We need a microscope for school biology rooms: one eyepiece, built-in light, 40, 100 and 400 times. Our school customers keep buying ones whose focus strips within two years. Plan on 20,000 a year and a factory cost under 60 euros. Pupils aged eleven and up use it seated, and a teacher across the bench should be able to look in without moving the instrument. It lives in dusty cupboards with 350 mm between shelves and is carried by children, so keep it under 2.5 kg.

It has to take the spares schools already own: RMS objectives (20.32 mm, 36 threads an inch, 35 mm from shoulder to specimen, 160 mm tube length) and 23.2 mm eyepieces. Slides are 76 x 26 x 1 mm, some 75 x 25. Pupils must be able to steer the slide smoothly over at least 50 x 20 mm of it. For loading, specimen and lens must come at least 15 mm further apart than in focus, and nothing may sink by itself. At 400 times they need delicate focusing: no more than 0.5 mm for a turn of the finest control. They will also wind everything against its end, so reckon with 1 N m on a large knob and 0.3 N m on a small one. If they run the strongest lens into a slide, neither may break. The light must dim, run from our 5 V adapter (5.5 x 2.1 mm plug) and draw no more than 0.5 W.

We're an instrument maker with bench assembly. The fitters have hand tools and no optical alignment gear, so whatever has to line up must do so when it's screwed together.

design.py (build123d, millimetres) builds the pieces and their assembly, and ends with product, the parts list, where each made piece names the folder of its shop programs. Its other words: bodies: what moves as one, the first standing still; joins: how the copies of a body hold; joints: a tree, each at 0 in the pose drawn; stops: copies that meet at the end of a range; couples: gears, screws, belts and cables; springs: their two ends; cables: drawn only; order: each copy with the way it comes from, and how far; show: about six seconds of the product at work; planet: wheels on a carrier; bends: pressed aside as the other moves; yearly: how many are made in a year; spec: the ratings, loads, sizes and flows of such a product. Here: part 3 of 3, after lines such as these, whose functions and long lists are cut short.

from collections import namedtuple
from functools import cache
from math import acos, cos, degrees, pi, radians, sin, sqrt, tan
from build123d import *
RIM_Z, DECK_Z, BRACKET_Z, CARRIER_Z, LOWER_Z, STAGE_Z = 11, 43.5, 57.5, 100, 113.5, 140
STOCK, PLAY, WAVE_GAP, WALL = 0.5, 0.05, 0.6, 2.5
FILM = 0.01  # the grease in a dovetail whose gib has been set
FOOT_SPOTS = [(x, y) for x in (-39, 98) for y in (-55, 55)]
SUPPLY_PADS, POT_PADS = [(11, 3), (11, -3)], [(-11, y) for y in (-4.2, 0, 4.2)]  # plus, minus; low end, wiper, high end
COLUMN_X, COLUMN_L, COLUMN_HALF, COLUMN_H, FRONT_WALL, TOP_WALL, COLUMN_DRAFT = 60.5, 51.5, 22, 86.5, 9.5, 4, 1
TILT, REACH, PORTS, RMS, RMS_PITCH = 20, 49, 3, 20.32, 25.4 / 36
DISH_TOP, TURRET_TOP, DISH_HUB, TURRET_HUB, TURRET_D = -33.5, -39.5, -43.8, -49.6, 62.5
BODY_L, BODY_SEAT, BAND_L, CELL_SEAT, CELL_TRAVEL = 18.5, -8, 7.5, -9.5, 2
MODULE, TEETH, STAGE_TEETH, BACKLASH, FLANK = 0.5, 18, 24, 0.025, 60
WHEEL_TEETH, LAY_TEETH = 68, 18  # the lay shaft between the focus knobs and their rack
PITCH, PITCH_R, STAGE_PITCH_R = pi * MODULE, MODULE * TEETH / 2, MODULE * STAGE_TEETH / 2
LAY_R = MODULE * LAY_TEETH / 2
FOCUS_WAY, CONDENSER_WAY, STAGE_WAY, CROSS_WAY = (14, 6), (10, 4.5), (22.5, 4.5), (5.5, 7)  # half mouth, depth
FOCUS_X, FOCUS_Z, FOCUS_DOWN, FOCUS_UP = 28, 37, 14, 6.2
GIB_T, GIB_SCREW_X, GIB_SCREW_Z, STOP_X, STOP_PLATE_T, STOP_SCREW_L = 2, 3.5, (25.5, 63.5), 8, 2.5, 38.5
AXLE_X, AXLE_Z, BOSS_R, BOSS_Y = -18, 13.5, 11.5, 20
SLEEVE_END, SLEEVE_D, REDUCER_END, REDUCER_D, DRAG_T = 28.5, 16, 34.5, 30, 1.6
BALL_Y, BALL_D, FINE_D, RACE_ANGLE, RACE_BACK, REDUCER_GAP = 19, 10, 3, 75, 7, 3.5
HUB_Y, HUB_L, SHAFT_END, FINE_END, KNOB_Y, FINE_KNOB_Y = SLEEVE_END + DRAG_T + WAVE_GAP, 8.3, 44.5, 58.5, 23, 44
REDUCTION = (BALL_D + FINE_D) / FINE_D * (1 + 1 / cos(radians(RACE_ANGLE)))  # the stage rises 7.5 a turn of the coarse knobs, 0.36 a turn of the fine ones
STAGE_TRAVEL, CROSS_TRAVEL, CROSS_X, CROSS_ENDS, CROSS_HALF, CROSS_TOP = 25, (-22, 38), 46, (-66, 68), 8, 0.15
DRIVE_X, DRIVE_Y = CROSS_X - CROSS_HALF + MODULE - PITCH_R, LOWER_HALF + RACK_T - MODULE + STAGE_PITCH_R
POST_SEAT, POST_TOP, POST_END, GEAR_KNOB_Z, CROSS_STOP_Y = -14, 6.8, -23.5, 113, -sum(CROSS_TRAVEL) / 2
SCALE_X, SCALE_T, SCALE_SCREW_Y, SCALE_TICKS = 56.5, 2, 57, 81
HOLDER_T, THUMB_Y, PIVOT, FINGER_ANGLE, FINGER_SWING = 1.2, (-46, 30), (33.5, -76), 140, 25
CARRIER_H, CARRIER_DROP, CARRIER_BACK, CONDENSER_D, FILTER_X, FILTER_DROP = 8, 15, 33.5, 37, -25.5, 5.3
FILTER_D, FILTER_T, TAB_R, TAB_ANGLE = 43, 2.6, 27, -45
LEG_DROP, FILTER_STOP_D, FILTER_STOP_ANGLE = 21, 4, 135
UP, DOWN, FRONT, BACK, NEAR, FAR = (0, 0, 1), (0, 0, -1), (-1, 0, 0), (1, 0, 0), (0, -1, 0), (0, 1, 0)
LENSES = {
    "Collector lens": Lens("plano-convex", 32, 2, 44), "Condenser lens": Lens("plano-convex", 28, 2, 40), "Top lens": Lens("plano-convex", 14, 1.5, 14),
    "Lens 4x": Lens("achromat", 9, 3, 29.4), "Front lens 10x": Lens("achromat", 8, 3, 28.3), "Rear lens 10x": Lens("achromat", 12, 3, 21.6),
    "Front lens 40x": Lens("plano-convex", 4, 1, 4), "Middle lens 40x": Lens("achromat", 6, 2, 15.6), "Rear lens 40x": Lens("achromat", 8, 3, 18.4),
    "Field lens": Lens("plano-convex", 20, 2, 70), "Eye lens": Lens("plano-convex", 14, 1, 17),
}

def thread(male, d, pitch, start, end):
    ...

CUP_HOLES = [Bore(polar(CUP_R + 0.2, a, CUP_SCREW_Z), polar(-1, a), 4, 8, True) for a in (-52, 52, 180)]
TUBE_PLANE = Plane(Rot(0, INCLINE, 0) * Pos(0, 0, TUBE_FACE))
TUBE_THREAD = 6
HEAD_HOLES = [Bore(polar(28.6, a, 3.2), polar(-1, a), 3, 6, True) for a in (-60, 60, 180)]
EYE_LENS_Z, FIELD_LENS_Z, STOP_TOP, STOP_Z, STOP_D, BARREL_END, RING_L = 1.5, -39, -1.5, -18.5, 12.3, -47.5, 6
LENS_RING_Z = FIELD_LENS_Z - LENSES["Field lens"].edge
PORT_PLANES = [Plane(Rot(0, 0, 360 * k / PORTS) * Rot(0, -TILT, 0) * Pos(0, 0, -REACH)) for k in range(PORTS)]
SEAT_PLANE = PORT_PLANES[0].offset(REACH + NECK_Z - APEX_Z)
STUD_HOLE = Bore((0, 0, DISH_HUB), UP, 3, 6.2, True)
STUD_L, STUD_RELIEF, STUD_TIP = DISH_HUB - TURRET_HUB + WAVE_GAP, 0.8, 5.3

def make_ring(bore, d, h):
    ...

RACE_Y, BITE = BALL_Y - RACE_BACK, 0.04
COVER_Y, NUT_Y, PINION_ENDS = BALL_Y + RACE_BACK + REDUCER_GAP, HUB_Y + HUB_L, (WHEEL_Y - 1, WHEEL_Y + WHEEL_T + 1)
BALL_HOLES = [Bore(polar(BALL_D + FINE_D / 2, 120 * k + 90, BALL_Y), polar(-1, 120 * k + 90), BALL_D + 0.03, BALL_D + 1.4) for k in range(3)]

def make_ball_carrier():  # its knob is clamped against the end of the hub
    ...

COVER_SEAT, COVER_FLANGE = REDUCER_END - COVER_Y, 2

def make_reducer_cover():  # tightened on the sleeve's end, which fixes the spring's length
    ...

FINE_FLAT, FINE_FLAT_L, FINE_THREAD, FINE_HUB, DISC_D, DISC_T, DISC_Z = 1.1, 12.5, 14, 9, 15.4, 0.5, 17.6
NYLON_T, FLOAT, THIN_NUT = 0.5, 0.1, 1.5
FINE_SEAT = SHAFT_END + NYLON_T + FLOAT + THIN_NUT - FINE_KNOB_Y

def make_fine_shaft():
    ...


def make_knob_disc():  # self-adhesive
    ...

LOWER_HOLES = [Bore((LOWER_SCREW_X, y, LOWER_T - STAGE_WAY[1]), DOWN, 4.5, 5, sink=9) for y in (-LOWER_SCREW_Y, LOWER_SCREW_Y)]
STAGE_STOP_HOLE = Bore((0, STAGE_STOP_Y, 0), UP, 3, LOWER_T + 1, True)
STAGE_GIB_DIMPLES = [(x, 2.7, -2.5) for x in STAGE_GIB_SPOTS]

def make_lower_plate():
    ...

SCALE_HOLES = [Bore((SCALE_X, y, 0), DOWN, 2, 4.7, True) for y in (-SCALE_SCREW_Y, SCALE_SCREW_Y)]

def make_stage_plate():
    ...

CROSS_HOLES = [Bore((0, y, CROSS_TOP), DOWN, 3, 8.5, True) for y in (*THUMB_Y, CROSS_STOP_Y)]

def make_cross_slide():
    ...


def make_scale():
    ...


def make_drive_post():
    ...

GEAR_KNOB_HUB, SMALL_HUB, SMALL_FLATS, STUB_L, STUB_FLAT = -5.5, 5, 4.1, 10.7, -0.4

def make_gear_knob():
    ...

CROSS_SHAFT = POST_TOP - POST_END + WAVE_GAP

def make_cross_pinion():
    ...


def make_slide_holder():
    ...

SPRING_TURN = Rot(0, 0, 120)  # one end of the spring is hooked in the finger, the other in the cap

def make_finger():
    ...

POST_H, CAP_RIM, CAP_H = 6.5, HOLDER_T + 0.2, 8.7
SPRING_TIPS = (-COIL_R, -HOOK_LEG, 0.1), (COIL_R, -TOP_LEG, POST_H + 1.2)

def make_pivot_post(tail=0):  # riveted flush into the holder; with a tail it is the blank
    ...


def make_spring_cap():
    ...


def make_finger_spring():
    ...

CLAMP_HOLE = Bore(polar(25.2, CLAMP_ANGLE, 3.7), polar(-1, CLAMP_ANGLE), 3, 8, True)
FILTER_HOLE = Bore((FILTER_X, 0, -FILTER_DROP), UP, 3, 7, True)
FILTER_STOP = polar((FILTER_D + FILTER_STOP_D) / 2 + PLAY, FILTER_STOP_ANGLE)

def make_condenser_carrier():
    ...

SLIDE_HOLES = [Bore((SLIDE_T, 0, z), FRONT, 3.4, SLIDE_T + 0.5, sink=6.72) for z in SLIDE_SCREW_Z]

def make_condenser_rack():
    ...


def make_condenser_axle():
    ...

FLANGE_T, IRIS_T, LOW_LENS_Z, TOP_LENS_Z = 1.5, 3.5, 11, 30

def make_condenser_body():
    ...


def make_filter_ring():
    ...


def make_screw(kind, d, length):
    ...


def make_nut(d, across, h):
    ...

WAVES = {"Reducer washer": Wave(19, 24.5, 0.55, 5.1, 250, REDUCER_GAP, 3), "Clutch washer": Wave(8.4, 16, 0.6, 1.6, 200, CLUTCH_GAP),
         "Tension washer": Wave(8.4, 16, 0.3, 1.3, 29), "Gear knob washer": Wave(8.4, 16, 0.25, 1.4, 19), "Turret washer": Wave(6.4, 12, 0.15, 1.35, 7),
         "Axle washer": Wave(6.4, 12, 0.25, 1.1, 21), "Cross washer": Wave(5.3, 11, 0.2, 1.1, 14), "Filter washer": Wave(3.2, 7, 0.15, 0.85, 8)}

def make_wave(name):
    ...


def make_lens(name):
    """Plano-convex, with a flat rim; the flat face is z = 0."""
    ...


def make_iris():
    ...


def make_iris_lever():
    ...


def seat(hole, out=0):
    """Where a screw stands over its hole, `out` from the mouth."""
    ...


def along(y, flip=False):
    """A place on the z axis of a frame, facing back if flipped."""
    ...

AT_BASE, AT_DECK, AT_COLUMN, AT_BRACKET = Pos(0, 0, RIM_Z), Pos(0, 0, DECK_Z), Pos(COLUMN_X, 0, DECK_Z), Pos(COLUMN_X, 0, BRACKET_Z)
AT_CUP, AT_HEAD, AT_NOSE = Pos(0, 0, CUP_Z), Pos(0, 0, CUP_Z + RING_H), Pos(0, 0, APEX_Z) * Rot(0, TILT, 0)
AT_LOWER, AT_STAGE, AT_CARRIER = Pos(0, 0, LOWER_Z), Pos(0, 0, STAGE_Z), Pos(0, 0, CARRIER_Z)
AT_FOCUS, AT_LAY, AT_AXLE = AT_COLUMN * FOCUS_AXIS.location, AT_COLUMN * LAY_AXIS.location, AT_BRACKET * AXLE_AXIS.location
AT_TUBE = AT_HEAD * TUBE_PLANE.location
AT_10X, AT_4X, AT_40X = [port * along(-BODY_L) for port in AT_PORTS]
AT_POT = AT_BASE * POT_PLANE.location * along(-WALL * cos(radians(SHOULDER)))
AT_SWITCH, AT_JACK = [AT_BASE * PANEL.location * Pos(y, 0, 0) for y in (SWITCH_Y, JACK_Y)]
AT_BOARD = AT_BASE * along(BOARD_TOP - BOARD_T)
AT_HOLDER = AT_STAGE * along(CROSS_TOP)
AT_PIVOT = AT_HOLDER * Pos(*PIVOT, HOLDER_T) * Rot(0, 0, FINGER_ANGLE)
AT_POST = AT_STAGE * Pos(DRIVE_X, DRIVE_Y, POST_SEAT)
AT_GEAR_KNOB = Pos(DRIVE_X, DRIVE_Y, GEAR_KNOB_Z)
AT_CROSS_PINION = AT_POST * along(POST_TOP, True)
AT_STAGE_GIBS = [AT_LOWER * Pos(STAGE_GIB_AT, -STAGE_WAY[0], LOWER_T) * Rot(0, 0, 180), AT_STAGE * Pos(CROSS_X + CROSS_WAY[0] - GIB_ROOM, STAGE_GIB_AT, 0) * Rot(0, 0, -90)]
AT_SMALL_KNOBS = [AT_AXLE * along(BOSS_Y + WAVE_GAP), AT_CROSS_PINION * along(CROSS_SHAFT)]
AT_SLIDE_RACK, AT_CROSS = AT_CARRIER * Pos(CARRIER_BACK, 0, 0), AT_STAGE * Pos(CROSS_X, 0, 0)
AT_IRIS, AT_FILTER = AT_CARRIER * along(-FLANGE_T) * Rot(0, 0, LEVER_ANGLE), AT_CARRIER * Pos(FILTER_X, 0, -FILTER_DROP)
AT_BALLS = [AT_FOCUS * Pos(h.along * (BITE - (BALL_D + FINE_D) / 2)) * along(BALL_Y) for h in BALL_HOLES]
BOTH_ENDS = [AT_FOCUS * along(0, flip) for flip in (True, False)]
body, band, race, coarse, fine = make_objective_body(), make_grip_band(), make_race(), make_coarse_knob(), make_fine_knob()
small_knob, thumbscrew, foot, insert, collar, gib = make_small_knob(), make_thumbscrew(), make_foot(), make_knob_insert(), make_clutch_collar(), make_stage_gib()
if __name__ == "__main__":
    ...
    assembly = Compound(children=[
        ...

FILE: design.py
        AT_FOCUS * make_ball_carrier(),  # Ball carrier
        *[place * Sphere(BALL_D / 2) for place in AT_BALLS],  # Ball
        *[AT_FOCUS * place * race for place in (along(RACE_Y), along(BALL_Y + RACE_BACK, True))],  # Race
        AT_FOCUS * along(BALL_Y + RACE_BACK) * make_wave("Reducer washer"),  # Reducer washer
        AT_FOCUS * along(COVER_Y) * make_reducer_cover(),  # Reducer cover
        BOTH_ENDS[0] * along(SLEEVE_END) * make_ring(8.4, 16, DRAG_T),  # Drag washer
        BOTH_ENDS[0] * along(SLEEVE_END + DRAG_T) * make_wave("Tension washer"),  # Tension washer
        *[end * along(KNOB_Y) * insert for end in BOTH_ENDS],  # Knob insert
        *[end * along(KNOB_Y) * coarse for end in BOTH_ENDS],  # Coarse knob
        *[end * along(NUT_Y) * make_nut(6, 10, 3) for end in BOTH_ENDS],  # Knob nut
        AT_FOCUS * make_fine_shaft(),  # Fine shaft
        *[end * along(SHAFT_END) * make_ring(3.2, 7, NYLON_T) for end in BOTH_ENDS],  # Nylon washer
        *[end * along(FINE_KNOB_Y + FINE_SEAT - THIN_NUT) * make_nut(3, 5.5, THIN_NUT) for end in BOTH_ENDS],  # Collar nut
        *[end * along(FINE_KNOB_Y) * fine for end in BOTH_ENDS],  # Fine knob

        *[end * along(FINE_KNOB_Y + FINE_HUB) * make_nut(3, 5.5, 4) for end in BOTH_ENDS],  # Fine nut
        *[end * along(FINE_KNOB_Y + DISC_Z) * make_knob_disc() for end in BOTH_ENDS],  # Knob disc
        AT_LOWER * make_lower_plate(),  # Lower plate
        *[AT_LOWER * seat(h) * make_screw("sunk", 4, 12) for h in LOWER_HOLES],  # Stage screw
        AT_LOWER * seat(STAGE_STOP_HOLE) * make_screw("pan", 3, 12),  # Stage stop
        AT_STAGE * make_stage_plate(),  # Stage plate
        AT_STAGE * Pos(SCALE_X, 0, 0) * make_scale(),  # Scale
        *[AT_STAGE * seat(h, SCALE_T) * make_screw("sunk", 2, 6) for h in SCALE_HOLES],  # Scale screw
        AT_CROSS * make_cross_slide(),  # Cross slide
        *[place * gib for place in AT_STAGE_GIBS],  # Stage gib
        *[place * Plane(at, z_dir=FAR).location * along(6) * make_screw("set", 2.5, 6) for place in AT_STAGE_GIBS for at in STAGE_GIB_DIMPLES],  # Way screw
        AT_CROSS * Pos(0, CROSS_STOP_Y, 0) * along(FILM - CROSS_WAY[1], True) * make_screw("cap", 3, 6),  # Cross stop
        AT_POST * make_drive_post(),  # Drive post
        AT_CROSS_PINION * make_cross_pinion(),  # Cross pinion
        AT_GEAR_KNOB * make_gear_knob(),  # Gear knob
        AT_GEAR_KNOB * along(GEAR_KNOB_HUB, True) * make_wave("Gear knob washer"),  # Gear knob washer
        AT_GEAR_KNOB * along(GEAR_KNOB_HUB - WAVE_GAP, True) * make_nut(8, 13, 4),  # Post nut
        AT_SMALL_KNOBS[1] * along(0, True) * make_wave("Cross washer"),  # Cross washer
        AT_SMALL_KNOBS[0] * along(0, True) * make_wave("Axle washer"),  # Axle washer
        *[place * small_knob for place in AT_SMALL_KNOBS],  # Small knob
        *[place * along(SMALL_HUB) * make_nut(4, 7, 5) for place in AT_SMALL_KNOBS],  # Small nut
        AT_HOLDER * make_slide_holder(),  # Slide holder
        *[place * thumbscrew for place in [AT_CROSS * seat(h, HOLDER_T) for h in CROSS_HOLES[:2]] + [AT_CARRIER * seat(CLAMP_HOLE, 1.275)]],  # Thumbscrew
        AT_PIVOT * make_pivot_post(),  # Pivot post
        AT_PIVOT * make_finger(),  # Finger

        AT_PIVOT * SPRING_TURN * make_finger_spring(),  # Finger spring
        AT_PIVOT * make_spring_cap(),  # Spring cap
        AT_PIVOT * along(CAP_H) * make_screw("sunk", 3, 6),  # Pivot screw
        AT_CARRIER * make_condenser_carrier(),  # Condenser carrier
        AT_SLIDE_RACK * make_condenser_rack(),  # Condenser rack
        *[AT_SLIDE_RACK * seat(h) * make_screw("sunk", 3, 10) for h in SLIDE_HOLES],  # Carrier screw
        AT_AXLE * make_condenser_axle(),  # Condenser axle
        AT_CARRIER * make_condenser_body(),  # Condenser body
        AT_CARRIER * along(LOW_LENS_Z, True) * make_lens("Condenser lens"),  # Condenser lens
        AT_CARRIER * along(TOP_LENS_Z, True) * make_lens("Top lens"),  # Top lens
        AT_IRIS * make_iris(),  # Iris
        AT_IRIS * make_iris_lever(),  # Iris lever
        AT_FILTER * make_filter_ring(),  # Filter ring
        AT_FILTER * Pos(-FILTER_X, 0, -1.5) * Cylinder(16, 1.3, align=(Align.CENTER, Align.CENTER, Align.MIN)),  # Filter
        AT_FILTER * along(-FILTER_T, True) * make_wave("Filter washer"),  # Filter washer
        AT_CARRIER * seat(FILTER_HOLE, FILTER_T + WAVE_GAP) * make_screw("pan", 3, 8),  # Filter screw
    ])


def point(place, *local):
    return [round(v, 3) for v in (place * Pos(*local or (0, 0, 0))).position]


def way(place, local=UP):
    return [round(v, 5) for v in (place * Pos(local)).position - place.position]


def copies(*names):
    """Copy names: "Foot x4" stands for Foot-1 to Foot-4, "Rack-2" for itself and "Base" for Base-1."""
    counted = lambda name, _, n: [f"{name}-{k + 1}" for k in range(int(n))]
    return [c for s in names for c in (counted(*s.partition(" x")) if " x" in s else [s if s[-2] == "-" else s + "-1"])]


def put(names, side=UP, travel=40, **more):
    return {"put": [names] if names[0] == "@" else copies(*names.split(", ")), **(more or {"from": list(side), "travel": travel})}


def group(name, *steps):
    return {"group": name, "steps": list(steps)}


def hinge(name, on, place, **more):
    return {"name": name, "type": "hinge", "on": on, "moves": name, "at": point(place), "axis": way(place), **more}


def slide(name, on, place, axis, travel, **more):
    return {"name": name, "type": "slide", "on": on, "moves": name, "at": point(place), "axis": list(axis), "range": list(travel), **more}


def wire(colour, *ends):
    return {"d": 1.4, "finish": f"{colour} plastic", "through": [["frame", at, list(heading)] for at, heading in ends]}


def screwed(names, place, holes):
    return [put(f"{names}-{k + 1}", way(place, -Vector(h.along).normalized()), 14) for k, h in enumerate(holes)]


WHITE, BLACK, CAST, BRASS, ALLOY = "#ecebee paint", "#141414 paint", "aluminium A380", "brass C360", "aluminium 6061-T6"
MADE = {
    (CAST, WHITE): ["Base", "Column", "Arm", "Prism housing"],
    (CAST, BLACK): ["Bracket", "Lower plate", "Stage plate", "Condenser carrier", "Nosepiece dish"],
    ("zinc", "chrome"): ["Turret"],
    ("zinc", BLACK): ["Small knob"],
    ("ABS", "black plastic"): ["Bottom cover", "Lamp housing", "Lamp bezel", "Dimmer knob", "Coarse knob", "Fine knob", "Filter ring"],
    ("PC", "black plastic"): ["Knob disc"],
    ("ABS", "#ecebee plastic"): ["Rear cover"],
    ("PA6-GF30", "black plastic"): ["Gear knob", "Spring cap"],
    (ALLOY, "black anodised"): ["Swivel ring", "Eyetube", "Eyepiece barrel", "Field stop", "Lens ring", "Condenser body", "Focus sleeve", "Cross slide"],
    ("aluminium 5052-H32", "#555555 anodised"): ["Scale"],
    (BRASS, "brass"): ["Gib", "Stage gib", "Rack", "Focus rack", "Condenser rack", "Lay wheel", "Ball carrier", "Reducer cover", "Knob insert", "Drive post"],
    (BRASS, BLACK): ["Clamping sleeve"],
    (BRASS, "chrome"): ["Objective body", "Nose 4x", "Nose 10x", "Nose 40x", "Cell 40x"],
    ("cold-heading steel C10C", "nickel"): ["Stop screw", "Thumbscrew", "Turret stud", "Pivot post"],
    ("free-cutting steel 11SMnPb30", "blackened steel"): ["Pinion shaft", "Lay pinion", "Clutch collar", "Cross pinion", "Condenser axle"],
    ("bearing steel 100Cr6", "steel"): ["Race"],
    ("case-hardening steel 16MnCr5", "steel"): ["Fine shaft"],
    ("stainless steel 304", "stainless steel"): ["Slide holder", "Finger"],
    ("steel C45", "nickel"): ["Stop plate"],
    ("stainless spring steel 301", "stainless steel"): ["Detent leaf"],
    ("spring steel", "steel"): ["Cell spring", "Finger spring"],
    ("rubber EPDM", "black rubber"): ["Grip band"],
    ("FR4", "green"): ["LED board"],
}
STANDARD = {
    "ISO7045 M3x8": ["Cover screw"], "ISO7045 M3x6": ["Board screw"], "ISO7045 M3x12": ["Stage stop"], "ISO7045 M2x4": ["Leaf screw"],
    "ISO4762 M4x10": ["Column screw"], "ISO4762 M4x14": ["Arm screw"], "ISO4762 M3x6": ["Cross stop"], "TAPPING 2.9x9.5": ["Lamp screw"],
    "ISO10642 M3x8": ["Rear screw"], "ISO10642 M2x6": ["Plate screw", "Scale screw"], "ISO10642 M2.5x8": ["Rack screw"], "ISO10642 M4x12": ["Stage screw"],
    "ISO10642 M3x10": ["Carrier screw"], "ISO10642 M3x6": ["Pivot screw"],
    "ISO4026 M3x4": ["Head screw"], "ISO4026 M3x8": ["Sleeve screw"], "ISO2338 5x40": ["Lay pin"], "ISO2338 3x8": ["Arm pin"], "ISO2338 2.5x6": ["Head pin"],
    "ISO4035 M8x1": ["Socket nut"], "ISO4035 M3": ["Collar nut"], "ISO10511 M4": ["Small nut"], "ISO10511 M3": ["Fine nut"], "ISO4032 M2.5": ["Lock nut"],
    "NYLON M3": ["Nylon washer"], "NYLON M8": ["Drag washer"], "BALL 10": ["Ball"], "ORING 35x1.5": ["O-ring"], "FOOT 12x2": ["Foot"], "SWITCH rocker": ["Switch"], "JACK 5.5x2.1": ["Power socket"],
}
SELF_LOCKING = {"Gib screw": "ISO4026 M3x6", "Way screw": "ISO4026 M2.5x6", "Cup screw": "ISO4026 M4x8", "Eyepiece screw": "ISO4026 M1.6x2",
                "Filter screw": "ISO7045 M3x8", "Post nut": "ISO4035 M8x1", "Knob nut": "ISO4035 M6x0.75"}  # these are set, not tightened
NOSE_MALE = thread(True, 16, 0.5, 4, 1.1)
THREADS = {
    "Prism housing": [{"male": False, "d": 22, "pitch": 1, "from": point(TUBE_PLANE.location), "to": point(TUBE_PLANE.location, 0, 0, -TUBE_THREAD)}],
    "Eyetube": [thread(True, 22, 1, -TUBE_THREAD, -1.5)],
    "Eyepiece barrel": [thread(False, 21, 1, BARREL_END, LENS_RING_Z - 0.5)], "Lens ring": [thread(True, 21, 1, -RING_L, -1.5)],
    "Nosepiece dish": [{"male": False, "d": 16, "pitch": 1, "from": point(SEAT_PLANE.location), "to": point(SEAT_PLANE.location, 0, 0, -6)},
                       thread(False, 3, 0.5, DISH_HUB, DISH_HUB + STUD_HOLE.depth)],
    "Clamping sleeve": [thread(True, 16, 1, -11, -3)], "Turret stud": [thread(True, 3, 0.5, STUD_TIP, STUD_RELIEF)],
    "Turret": [{"male": False, "d": RMS, "pitch": RMS_PITCH, "from": point(p.location), "to": point(p.location, 0, 0, 5)} for p in PORT_PLANES],
    "Objective body": [thread(True, RMS, RMS_PITCH, 4.5, 1.1), thread(False, 16, 0.5, -BODY_L, 5 - BODY_L)],
    "Nose 4x": [NOSE_MALE], "Nose 10x": [NOSE_MALE], "Nose 40x": [NOSE_MALE],
    "Focus sleeve": [thread(False, 26, 1, REDUCER_END, COVER_Y - 1)], "Reducer cover": [thread(True, 26, 1, 0, COVER_SEAT - 1.5)],
    "Pinion shaft": [thread(True, 6, 0.75, -SHAFT_END, 0.8 - NUT_Y)], "Ball carrier": [thread(True, 6, 0.75, SHAFT_END, NUT_Y - 0.8)],
    "Fine shaft": [thread(True, FINE_D, 0.5, side * FINE_END, side * (FINE_END - FINE_THREAD)) for side in (-1, 1)],
    "Stop plate": [thread(False, 2.5, 0.45, 0, STOP_PLATE_T)], "Stop screw": [thread(True, 2.5, 0.45, 0, 18)],
    "Stage plate": [{"male": False, "d": 12, "pitch": 1, "from": [DRIVE_X, DRIVE_Y, POST_SEAT], "to": [DRIVE_X, DRIVE_Y, POST_SEAT + 7]}],
    "Drive post": [thread(True, 12, 1, POST_TOP, 1.5), thread(True, 8, 1, POST_END, -18.5)],
    "Cross pinion": [thread(True, 4, 0.7, CROSS_SHAFT + STUB_L, CROSS_SHAFT + SMALL_HUB - 0.4)],
    "Condenser axle": [thread(True, 4, 0.7, BOSS_Y + WAVE_GAP + STUB_L, BOSS_Y + WAVE_GAP + SMALL_HUB - 0.4)],
    "Thumbscrew": [thread(True, 3, 0.5, -8, -0.9)],
    "Cross slide": [{"male": False, "d": 3, "pitch": 0.5, "from": [0, y, CROSS_TOP], "to": [0, y, -CROSS_WAY[1]]} for y in THUMB_Y],
    "Condenser carrier": [{"male": False, "d": 3, "pitch": 0.5, "from": list(CLAMP_HOLE.at), "to": list(CLAMP_HOLE.at + CLAMP_HOLE.along * 6.7)}],
    "Condenser body": [thread(False, 33, 0.75, -FLANGE_T, 2.5)],
}
POT, IRIS = "potentiometer 1k 0.125 W, 16 mm, knurled split shaft", "iris diaphragm 2 to 22 mm, M33"
pieces = {name: {"folder": name.lower().replace(" ", "_"), "material": material, "finish": finish} for (material, finish), names in MADE.items() for name in names}
pieces |= {name: {"bought": size} for size, names in STANDARD.items() for name in names}
pieces |= {name: {"bought": f"{size} with locking patch"} for name, size in SELF_LOCKING.items()}
GLASS = {name: f"{lens.kind} lens {lens.d}, focal length {lens.focal}" for name, lens in LENSES.items()}
GLASS |= {"Prism": "45 degree half-penta prism 14, one face mirrored", "Filter": "frosted daylight filter 32"}
pieces |= {name: {"bought": glass, "material": "glass", "finish": "clear"} for name, glass in GLASS.items()}
pieces |= {name: {"bought": f"wave spring {w.bore} x {w.d} x {w.t}, {w.free} high, {w.force} N at {w.gap}" + f", {w.turns} turns" * (w.turns > 1), "material": "spring steel", "finish": "steel",
                  "grams": round((w.d ** 2 - w.bore ** 2) * w.t * w.turns / 160, 2)} for name, w in WAVES.items()}
pieces |= {
    "Potentiometer": {"bought": POT, "finish": "zinc steel", "grams": 6, "threads": [thread(True, 7, 0.75, 0, 6.5)]},
    "Potentiometer shaft": {"bought": POT, "finish": "aluminium", "grams": 1},
    "Potentiometer nut": {"bought": "panel nut M7x0.75", "finish": "zinc steel", "grams": 1, "threads": [thread(False, 7, 0.75, 0, 2)]},
    "Iris": {"bought": IRIS, "finish": "blackened steel", "grams": 14, "threads": [thread(True, 33, 0.75, 0, 3)]},
    "Iris lever": {"bought": IRIS, "finish": "chrome", "grams": 0.2},
}
for name, threads in THREADS.items():
    pieces[name]["threads"] = threads
for name in ("Gib screw", "Way screw", "Cup screw", "Head screw", "Eyepiece screw", "Pivot screw"):
    pieces[name]["finish"] = "blackened steel"
for name in ("Objective body", "Nose 4x", "Nose 10x", "Nose 40x", "Cell 40x", "Prism housing"):  # matt, against stray light
    pieces[name]["inside"] = BLACK
for name in ("Detent leaf", "Finger spring"):
    pieces[name]["flexible"] = True
pieces["Pivot post"]["set"] = True

MM_PER_DEGREE, BALLS = radians(PITCH_R), (1, 2, 3)
LAY_RATIO = -TEETH / WHEEL_TEETH
COARSE_RATE = radians(LAY_R) * LAY_RATIO
FILTER_SWING = 360 - 2 * (FILTER_STOP - Vector(FILTER_X, 0)).get_angle(Vector(BACK))
CONDENSER_UP = LOWER_Z - CARRIER_Z - CARRIER_H
CONDENSER_DOWN = CARRIER_Z - LEG_DROP - BRACKET_Z - AXLE_Z - sqrt(BOSS_R ** 2 - (COLUMN_X + AXLE_X - CARRIER_BACK) ** 2)
FOCUS_RANGE, CONDENSER_RANGE = (-FOCUS_DOWN, FOCUS_UP), (-CONDENSER_DOWN, CONDENSER_UP)
turns = lambda travel, rate=MM_PER_DEGREE: sorted(round(v / rate, 2) for v in travel)
TUBE_UP, NOSE_DOWN, POT_UP = way(AT_TUBE), way(AT_NOSE, DOWN), way(AT_POT)
pad = lambda spot: point(AT_BOARD, *spot, 0)

product = {
    "name": "Monocular student microscope",
    "yearly": 20000,
    "pieces": pieces,
    "bodies": {
        "frame": [],
        "head": copies("Swivel ring", "O-ring", "Prism", "Head pin", "Prism housing", "Head screw x3", "Eyetube",
                       "Eyepiece barrel", "Eyepiece screw", "Eye lens", "Field stop", "Field lens", "Lens ring"),
        "turret": copies("Turret", "Objective body x3", "Nose 4x", "Nose 10x", "Nose 40x", "Grip band x2", "Lens 4x", "Front lens 10x", "Rear lens 10x", "Cell spring"),
        "cell": copies("Cell 40x", "Front lens 40x", "Middle lens 40x", "Rear lens 40x"),
        "focus": copies("Bracket", "Focus rack", "Rack", "Rack screw x4", "Lower plate", "Stage screw x2", "Stage stop", "Stage gib-1", "Way screw x3"),
        "lay": copies("Lay pinion", "Clutch collar x2", "Clutch washer", "Lay wheel"),  # the wheel turns on the pinion only when a knob is forced at a stop
        "coarse": copies("Pinion shaft", "Ball carrier", "Knob insert x2", "Coarse knob x2", "Knob nut x2", "Tension washer"),
        "fine": copies("Fine shaft", "Fine knob x2", "Nylon washer x2", "Collar nut x2", "Fine nut x2", "Knob disc x2"),
        **{f"ball {k}": [f"Ball-{k}"] for k in BALLS},
        "stage": copies("Stage plate", "Scale", "Scale screw x2", "Drive post", "Post nut", "Gear knob washer", "Cross washer", "Stage gib-2", "Way screw-4", "Way screw-5", "Way screw-6"),
        "stage knob": copies("Gear knob"),
        "cross": copies("Cross slide", "Cross stop", "Slide holder", "Thumbscrew x2", "Pivot post", "Spring cap", "Pivot screw", "Finger spring"),
        "cross knob": copies("Cross pinion", "Small knob-2", "Small nut-2"),
        "finger": copies("Finger"),
        "condenser": copies("Condenser carrier", "Condenser rack", "Carrier screw x2", "Condenser body", "Condenser lens", "Top lens", "Iris",
                            "Thumbscrew-3", "Filter washer", "Filter screw"),
        "condenser knob": copies("Condenser axle", "Small knob-1", "Small nut-1", "Axle washer"),
        "iris": copies("Iris lever"),
        "filter": copies("Filter ring", "Filter"),
        "dimmer": copies("Potentiometer shaft", "Dimmer knob"),
    },
    "joins": [[*copies(a, b), how] for a, b, how in [
        *[(f"Foot-{k + 1}", "Bottom cover", "glue") for k in range(len(FOOT_SPOTS))],
        ("Switch", "Base", "snap"),
        ("Lamp bezel", "Lamp housing", "glue"), ("Dimmer knob", "Potentiometer shaft", "press"), ("Prism", "Swivel ring", "glue"),
        ("Eye lens", "Eyepiece barrel", "glue"), ("Lens 4x", "Objective body-2", "glue"),
        *[(f"{place} lens 10x", "Nose 10x", "glue") for place in ("Front", "Rear")], *[(f"{place} lens 40x", "Cell 40x", "glue") for place in ("Front", "Middle", "Rear")],
        ("Pinion shaft", "Ball carrier", "press"), ("Pivot post", "Slide holder", "stake"),
        ("Lay pin", "Column", "press"), ("Head pin", "Swivel ring", "press"),
        *[(f"Arm pin-{k}", "Column", "press") for k in (1, 2)], *[(f"Clutch collar-{k}", "Lay pinion", "press") for k in (1, 2)],
        *[(f"Coarse knob-{k}", f"Knob insert-{k}", "overmould") for k in (1, 2)], *[(f"Knob disc-{k}", f"Fine knob-{k}", "glue") for k in (1, 2)],
        ("Condenser lens", "Condenser body", "glue"), ("Top lens", "Condenser body", "glue"), ("Filter", "Filter ring", "rests")]],
    "joints": [
        hinge("head", "frame", AT_CUP, holds_by=copies("O-ring", "Arm")),
        hinge("turret", "frame", AT_NOSE * along(TURRET_TOP), holds_by=copies("Detent leaf", "Turret")),
        slide("cell", "turret", AT_40X, way(AT_40X), (0, CELL_TRAVEL)),
        hinge("coarse", "frame", AT_FOCUS, range=turns(FOCUS_RANGE, COARSE_RATE), holds_by=copies("Tension washer", "Drag washer")),
        hinge("fine", "frame", AT_FOCUS, range=turns(FOCUS_RANGE, COARSE_RATE / REDUCTION)),  # at the stops the clutch slips and both knobs turn on
        hinge("lay", "frame", AT_LAY, range=turns(FOCUS_RANGE, radians(LAY_R))),
        *[hinge(f"ball {k}", "coarse", place) for k, place in zip(BALLS, AT_BALLS)],  # each rolls in a hole of the carrier, with no pin
        slide("focus", "frame", AT_BRACKET, UP, FOCUS_RANGE),
        slide("stage", "focus", AT_LOWER, FRONT, (0, STAGE_TRAVEL)),
        hinge("stage knob", "stage", AT_GEAR_KNOB, range=turns((0, STAGE_TRAVEL), radians(STAGE_PITCH_R)), holds_by=copies("Gear knob washer", "Gear knob")),
        slide("cross", "stage", AT_CROSS, FAR, CROSS_TRAVEL),
        hinge("cross knob", "stage", AT_POST, range=turns(CROSS_TRAVEL), holds_by=copies("Cross washer", "Small knob-2")),
        hinge("finger", "cross", AT_PIVOT, range=[0, FINGER_SWING]),
        slide("condenser", "focus", AT_SLIDE_RACK, UP, CONDENSER_RANGE),
        hinge("condenser knob", "focus", AT_AXLE, range=turns(CONDENSER_RANGE), holds_by=copies("Axle washer", "Bracket")),
        hinge("iris", "condenser", AT_IRIS, range=[-61, 1], holds_by=copies("Iris lever", "Iris")),
        hinge("filter", "condenser", AT_FILTER, range=[-FILTER_SWING, 0], holds_by=copies("Filter washer", "Filter ring")),
        hinge("dimmer", "frame", AT_POT, range=[-150, 150], holds_by=copies("Potentiometer shaft", "Potentiometer")),
    ],
    "stops": [{"joint": joint, "at": at, "between": copies(a, b)} for joint, at, a, b in [
        ("focus", FOCUS_UP, "Bracket", "Stop screw"), ("focus", -FOCUS_DOWN, "Bracket", "Base"),
        ("stage", 0, "Stage plate", "Stage stop"), ("stage", STAGE_TRAVEL, "Stage plate", "Stage stop"),
        *[("cross", at, "Cross stop", "Stage plate") for at in CROSS_TRAVEL],
        ("condenser", CONDENSER_UP, "Condenser carrier", "Lower plate"), ("condenser", -CONDENSER_DOWN, "Condenser carrier", "Bracket"),
        ("cell", 0, "Cell 40x", "Nose 40x"), ("cell", CELL_TRAVEL, "Cell 40x", "Objective body-3"),
        *[("filter", at, "Filter ring", "Condenser carrier") for at in (-FILTER_SWING, 0)],
        ("finger", 0, "Finger", "Spring cap"), ("finger", FINGER_SWING, "Finger", "Spring cap")]],

    "couples": [
        {"follows": "focus", "drive": "lay", "ratio": radians(LAY_R), "between": copies("Focus rack", "Lay pinion")},
        {"follows": "lay", "drive": "coarse", "ratio": LAY_RATIO, "between": copies("Lay wheel", "Pinion shaft")},
        {"follows": "coarse", "drive": "fine", "ratio": 1 / REDUCTION, "between": copies("Ball-1", "Race-1"), "friction": True, "planet": True},
        *[{"follows": f"ball {k}", "drive": "fine", "ratio": (1 / REDUCTION - 1) * FINE_D / BALL_D,
           "between": copies(f"Ball-{k}", "Fine shaft"), "friction": True, "planet": True} for k in BALLS],
        {"follows": "stage", "drive": "stage knob", "ratio": radians(STAGE_PITCH_R), "between": copies("Rack", "Gear knob")},
        {"follows": "cross", "drive": "cross knob", "ratio": MM_PER_DEGREE, "between": copies("Cross slide", "Cross pinion")},
        {"follows": "condenser", "drive": "condenser knob", "ratio": MM_PER_DEGREE, "between": copies("Condenser rack", "Condenser axle")},
    ],
    "bends": [copies("Detent leaf", "Turret")],
    "springs": [
        {"copy": "Cell spring-1", "from": ["cell", point(AT_40X, 0, 0, CELL_SEAT + 3)], "to": ["turret", point(AT_40X, 0, 0, BODY_L + BODY_SEAT)]},
        {"copy": "Finger spring-1", "from": ["finger", point(AT_PIVOT * SPRING_TURN, *SPRING_TIPS[0])], "to": ["cross", point(AT_PIVOT * SPRING_TURN, *SPRING_TIPS[1])]},
    ],
    "cables": [
        wire("red", (point(AT_JACK, 2, 0, -13), FRONT), (point(AT_SWITCH, -3.5, 0, -17.1), BACK)),
        wire("red", (point(AT_SWITCH, 3.5, 0, -17.1), FRONT), ([50, 10, 22], FRONT), (pad(SUPPLY_PADS[0]), UP)),
        wire("black", (pad(SUPPLY_PADS[1]), DOWN), ([50, -4, 20], BACK), (point(AT_JACK, -2, 0, -13), BACK)),
        # The potentiometer's lugs 1, 2 and 3 go to the low end, the wiper and the high end: clockwise is brighter
        *[wire(colour, (point(AT_POT, 5 - 5 * k, 14, -2.75), FAR), ([15, 3 * k - 22, 22 - 2 * k], FRONT), (pad(POT_PADS[k]), UP)) for k, colour in enumerate(("blue", "yellow", "white"))],
    ],
    "order": [
        put("Base"),
        group("lamp", put("Lamp housing"), put("Collector lens"), put("Lamp bezel")), put("@lamp"), put("Lamp screw x2", DOWN),
        put("LED board", DOWN), put("Board screw x2", DOWN),
        put("Potentiometer, Potentiometer shaft", way(AT_POT, DOWN), 50), put("Potentiometer nut", POT_UP), put("Dimmer knob", POT_UP),
        group("stand",
              put("Column"), put("Stop plate", UP, 10), put("Plate screw x2", UP, 10), put("Arm pin x2", UP, 10), put("Arm"), put("Arm screw x2", DOWN, 110),
              put("Focus sleeve", FAR, 60), put("Sleeve screw", BACK),
              group("bracket", put("Bracket"), put("Focus rack", BACK), put("Rack screw-1, Rack screw-2", BACK)), put("@bracket", DOWN, 75),
              put("Gib", DOWN, 80), put("Gib screw x2", NEAR),
              group("stop", put("Stop screw"), put("Lock nut", DOWN)), put("@stop", path=[[0, 0, 14], [0, -40, 0]]),
              group("lay", put("Lay pinion"), *[put(name, NEAR) for name in ("Clutch collar-1", "Clutch washer", "Lay wheel", "Clutch collar-2")]),
              put("@lay", BACK, 50), put("Lay pin", FAR, 45), put("Race-1", FAR),
              group("shaft", put("Ball carrier"), put("Pinion shaft", NEAR), *screwed("Ball", AT_FOCUS, BALL_HOLES)), put("@shaft", FAR, 85), put("Fine shaft", FAR, 120),
              put("Race-2", FAR, 45), put("Reducer washer", FAR), put("Reducer cover", FAR), put("Drag washer", NEAR), put("Tension washer", NEAR),
              group("near knob", put("Knob insert-1"), put("Coarse knob-1", NEAR)), put("@near knob", NEAR),  # each knob is moulded round its insert, not pushed on
              group("far knob", put("Knob insert-2"), put("Coarse knob-2", FAR)), put("@far knob", FAR), put("Knob nut-1", NEAR), put("Knob nut-2", FAR),
              put("Nylon washer-1", NEAR), put("Nylon washer-2", FAR), put("Collar nut-1", NEAR), put("Collar nut-2", FAR), put("Fine knob-1", NEAR), put("Fine knob-2", FAR),
              put("Fine nut-1", NEAR), put("Fine nut-2", FAR), put("Knob disc-1", NEAR), put("Knob disc-2", FAR),
              put("Rear cover", BACK), put("Rear screw x2", BACK),
              group("carrier", put("Condenser carrier"), put("Condenser rack", BACK), put("Carrier screw x2", BACK)), put("@carrier", path=[[0, 0, 55], [-80, 0, 0]]),
              group("lower", put("Lower plate"), put("Rack", FAR), put("Rack screw-3, Rack screw-4", FAR), put("Stage gib-1", FRONT, 75), put("Way screw x3", NEAR)),
              put("@lower", FRONT, 100), put("Stage screw x2", path=[[0, 0, 20], [0, -60, 0]]),
              group("stage", put("Stage plate"), put("Scale"), put("Scale screw x2"), put("Cross slide", NEAR, 140), put("Cross stop", DOWN),
                    put("Stage gib-2", FAR, 100), put("Way screw-4, Way screw-5, Way screw-6", BACK),
                    group("post", put("Drive post"), put("Cross pinion", UP, 45)), put("@post", DOWN)), put("@stage", FRONT, 120),
              put("Stage stop", DOWN, 20),
              *[put(name, DOWN, 80) for name in ("Gear knob", "Gear knob washer", "Post nut", "Cross washer", "Small knob-2", "Small nut-2")],
              put("Condenser axle", NEAR, 55), put("Axle washer", FAR), put("Small knob-1", FAR), put("Small nut-1", FAR),
              group("condenser", put("Condenser body"), put("Top lens", DOWN), put("Condenser lens", DOWN), put("Iris, Iris lever", DOWN)), put("@condenser", DOWN, 80),
              put("Thumbscrew-3", way(AT_CARRIER, -CLAMP_HOLE.along), 20),
              group("filter", put("Filter ring"), put("Filter")), put("@filter", DOWN), put("Filter washer", DOWN), put("Filter screw", DOWN)),
        put("@stand", UP, 60), put("Column screw x4", DOWN, 50),
        put("Switch, Power socket", way(AT_JACK)), put("Socket nut", path=[way(AT_JACK, (0, 0, -14)), [0, 0, -30]]),
        put("Bottom cover", DOWN), put("Cover screw x4", DOWN), put("Foot x4", DOWN),
        group("holder", put("Slide holder"), put("Pivot post"), put("Finger"), put("Finger spring"), put("Spring cap"), put("Pivot screw")),
        put("@holder", path=[[0, 0, 5], [0, -120, 0]]), put("Thumbscrew x2", path=[[0, 0, 15], [-100, 0, 0]]),
        group("nosepiece",
              put("Nosepiece dish"), put("Turret", NOSE_DOWN), put("Turret washer", NOSE_DOWN), put("Turret stud", NOSE_DOWN),
              put("Detent leaf", way(AT_NOSE, BACK)), put("Leaf screw x2", way(AT_NOSE, BACK)),
              group("10x", put("Nose 10x"), put("Front lens 10x"), put("Rear lens 10x"), put("Grip band-1"), put("Objective body-1")), put("@10x", DOWN),
              group("4x", put("Nose 4x"), put("Objective body-2", way(AT_4X)), put("Lens 4x", way(AT_4X))), put("@4x", way(AT_4X, DOWN)),
              group("cell", put("Cell 40x"), *[put(name, way(AT_40X)) for name in ("Front lens 40x", "Middle lens 40x", "Rear lens 40x")]),
              group("40x", put("Nose 40x"), *[put(name, way(AT_40X)) for name in ("Grip band-2", "@cell", "Cell spring", "Objective body-3")]), put("@40x", way(AT_40X, DOWN))),
        put("@nosepiece", path=[[0, 0, -6], [-100, 0, 0]]), put("Clamping sleeve"),
        group("head", put("Swivel ring"), put("O-ring", in_place="opened"),  # stretched over the spigot
              put("Prism"), put("Head pin"), put("Prism housing"), *screwed("Head screw", AT_HEAD, HEAD_HOLES), put("Eyetube", TUBE_UP)),
        put("@head"), *screwed("Cup screw", AT_CUP, CUP_HOLES),
        group("eyepiece", put("Eyepiece barrel"), *[put(name, way(AT_TUBE, DOWN), 55) for name in ("Eye lens", "Field stop", "Field lens", "Lens ring")]),
        put("@eyepiece", TUBE_UP, 55), put("Eyepiece screw", FAR, 10),
    ],
    "show": [
        {"light": True, "move": {"dimmer": -120}, "seconds": 0.6}, {"move": {"fine": 300 * REDUCTION}, "seconds": 1.2}, {"move": {"finger": 20, "turret": 120}, "seconds": 1},
        {"move": {"finger": 0, "stage knob": 140, "cross knob": 260}, "seconds": 1.2}, {"move": {"fine": -280 * REDUCTION, "condenser knob": 60}, "seconds": 1.6},
        {"move": {"head": -60, "iris": -40}, "seconds": 1},
    ],
    "spec": {"volts": 5, "watts": 0.35, "work": [{"drive": "fine", "by": "finger", "out": "focus", "travel": FOCUS_DOWN + FOCUS_UP, "newtons": 10}]},
}
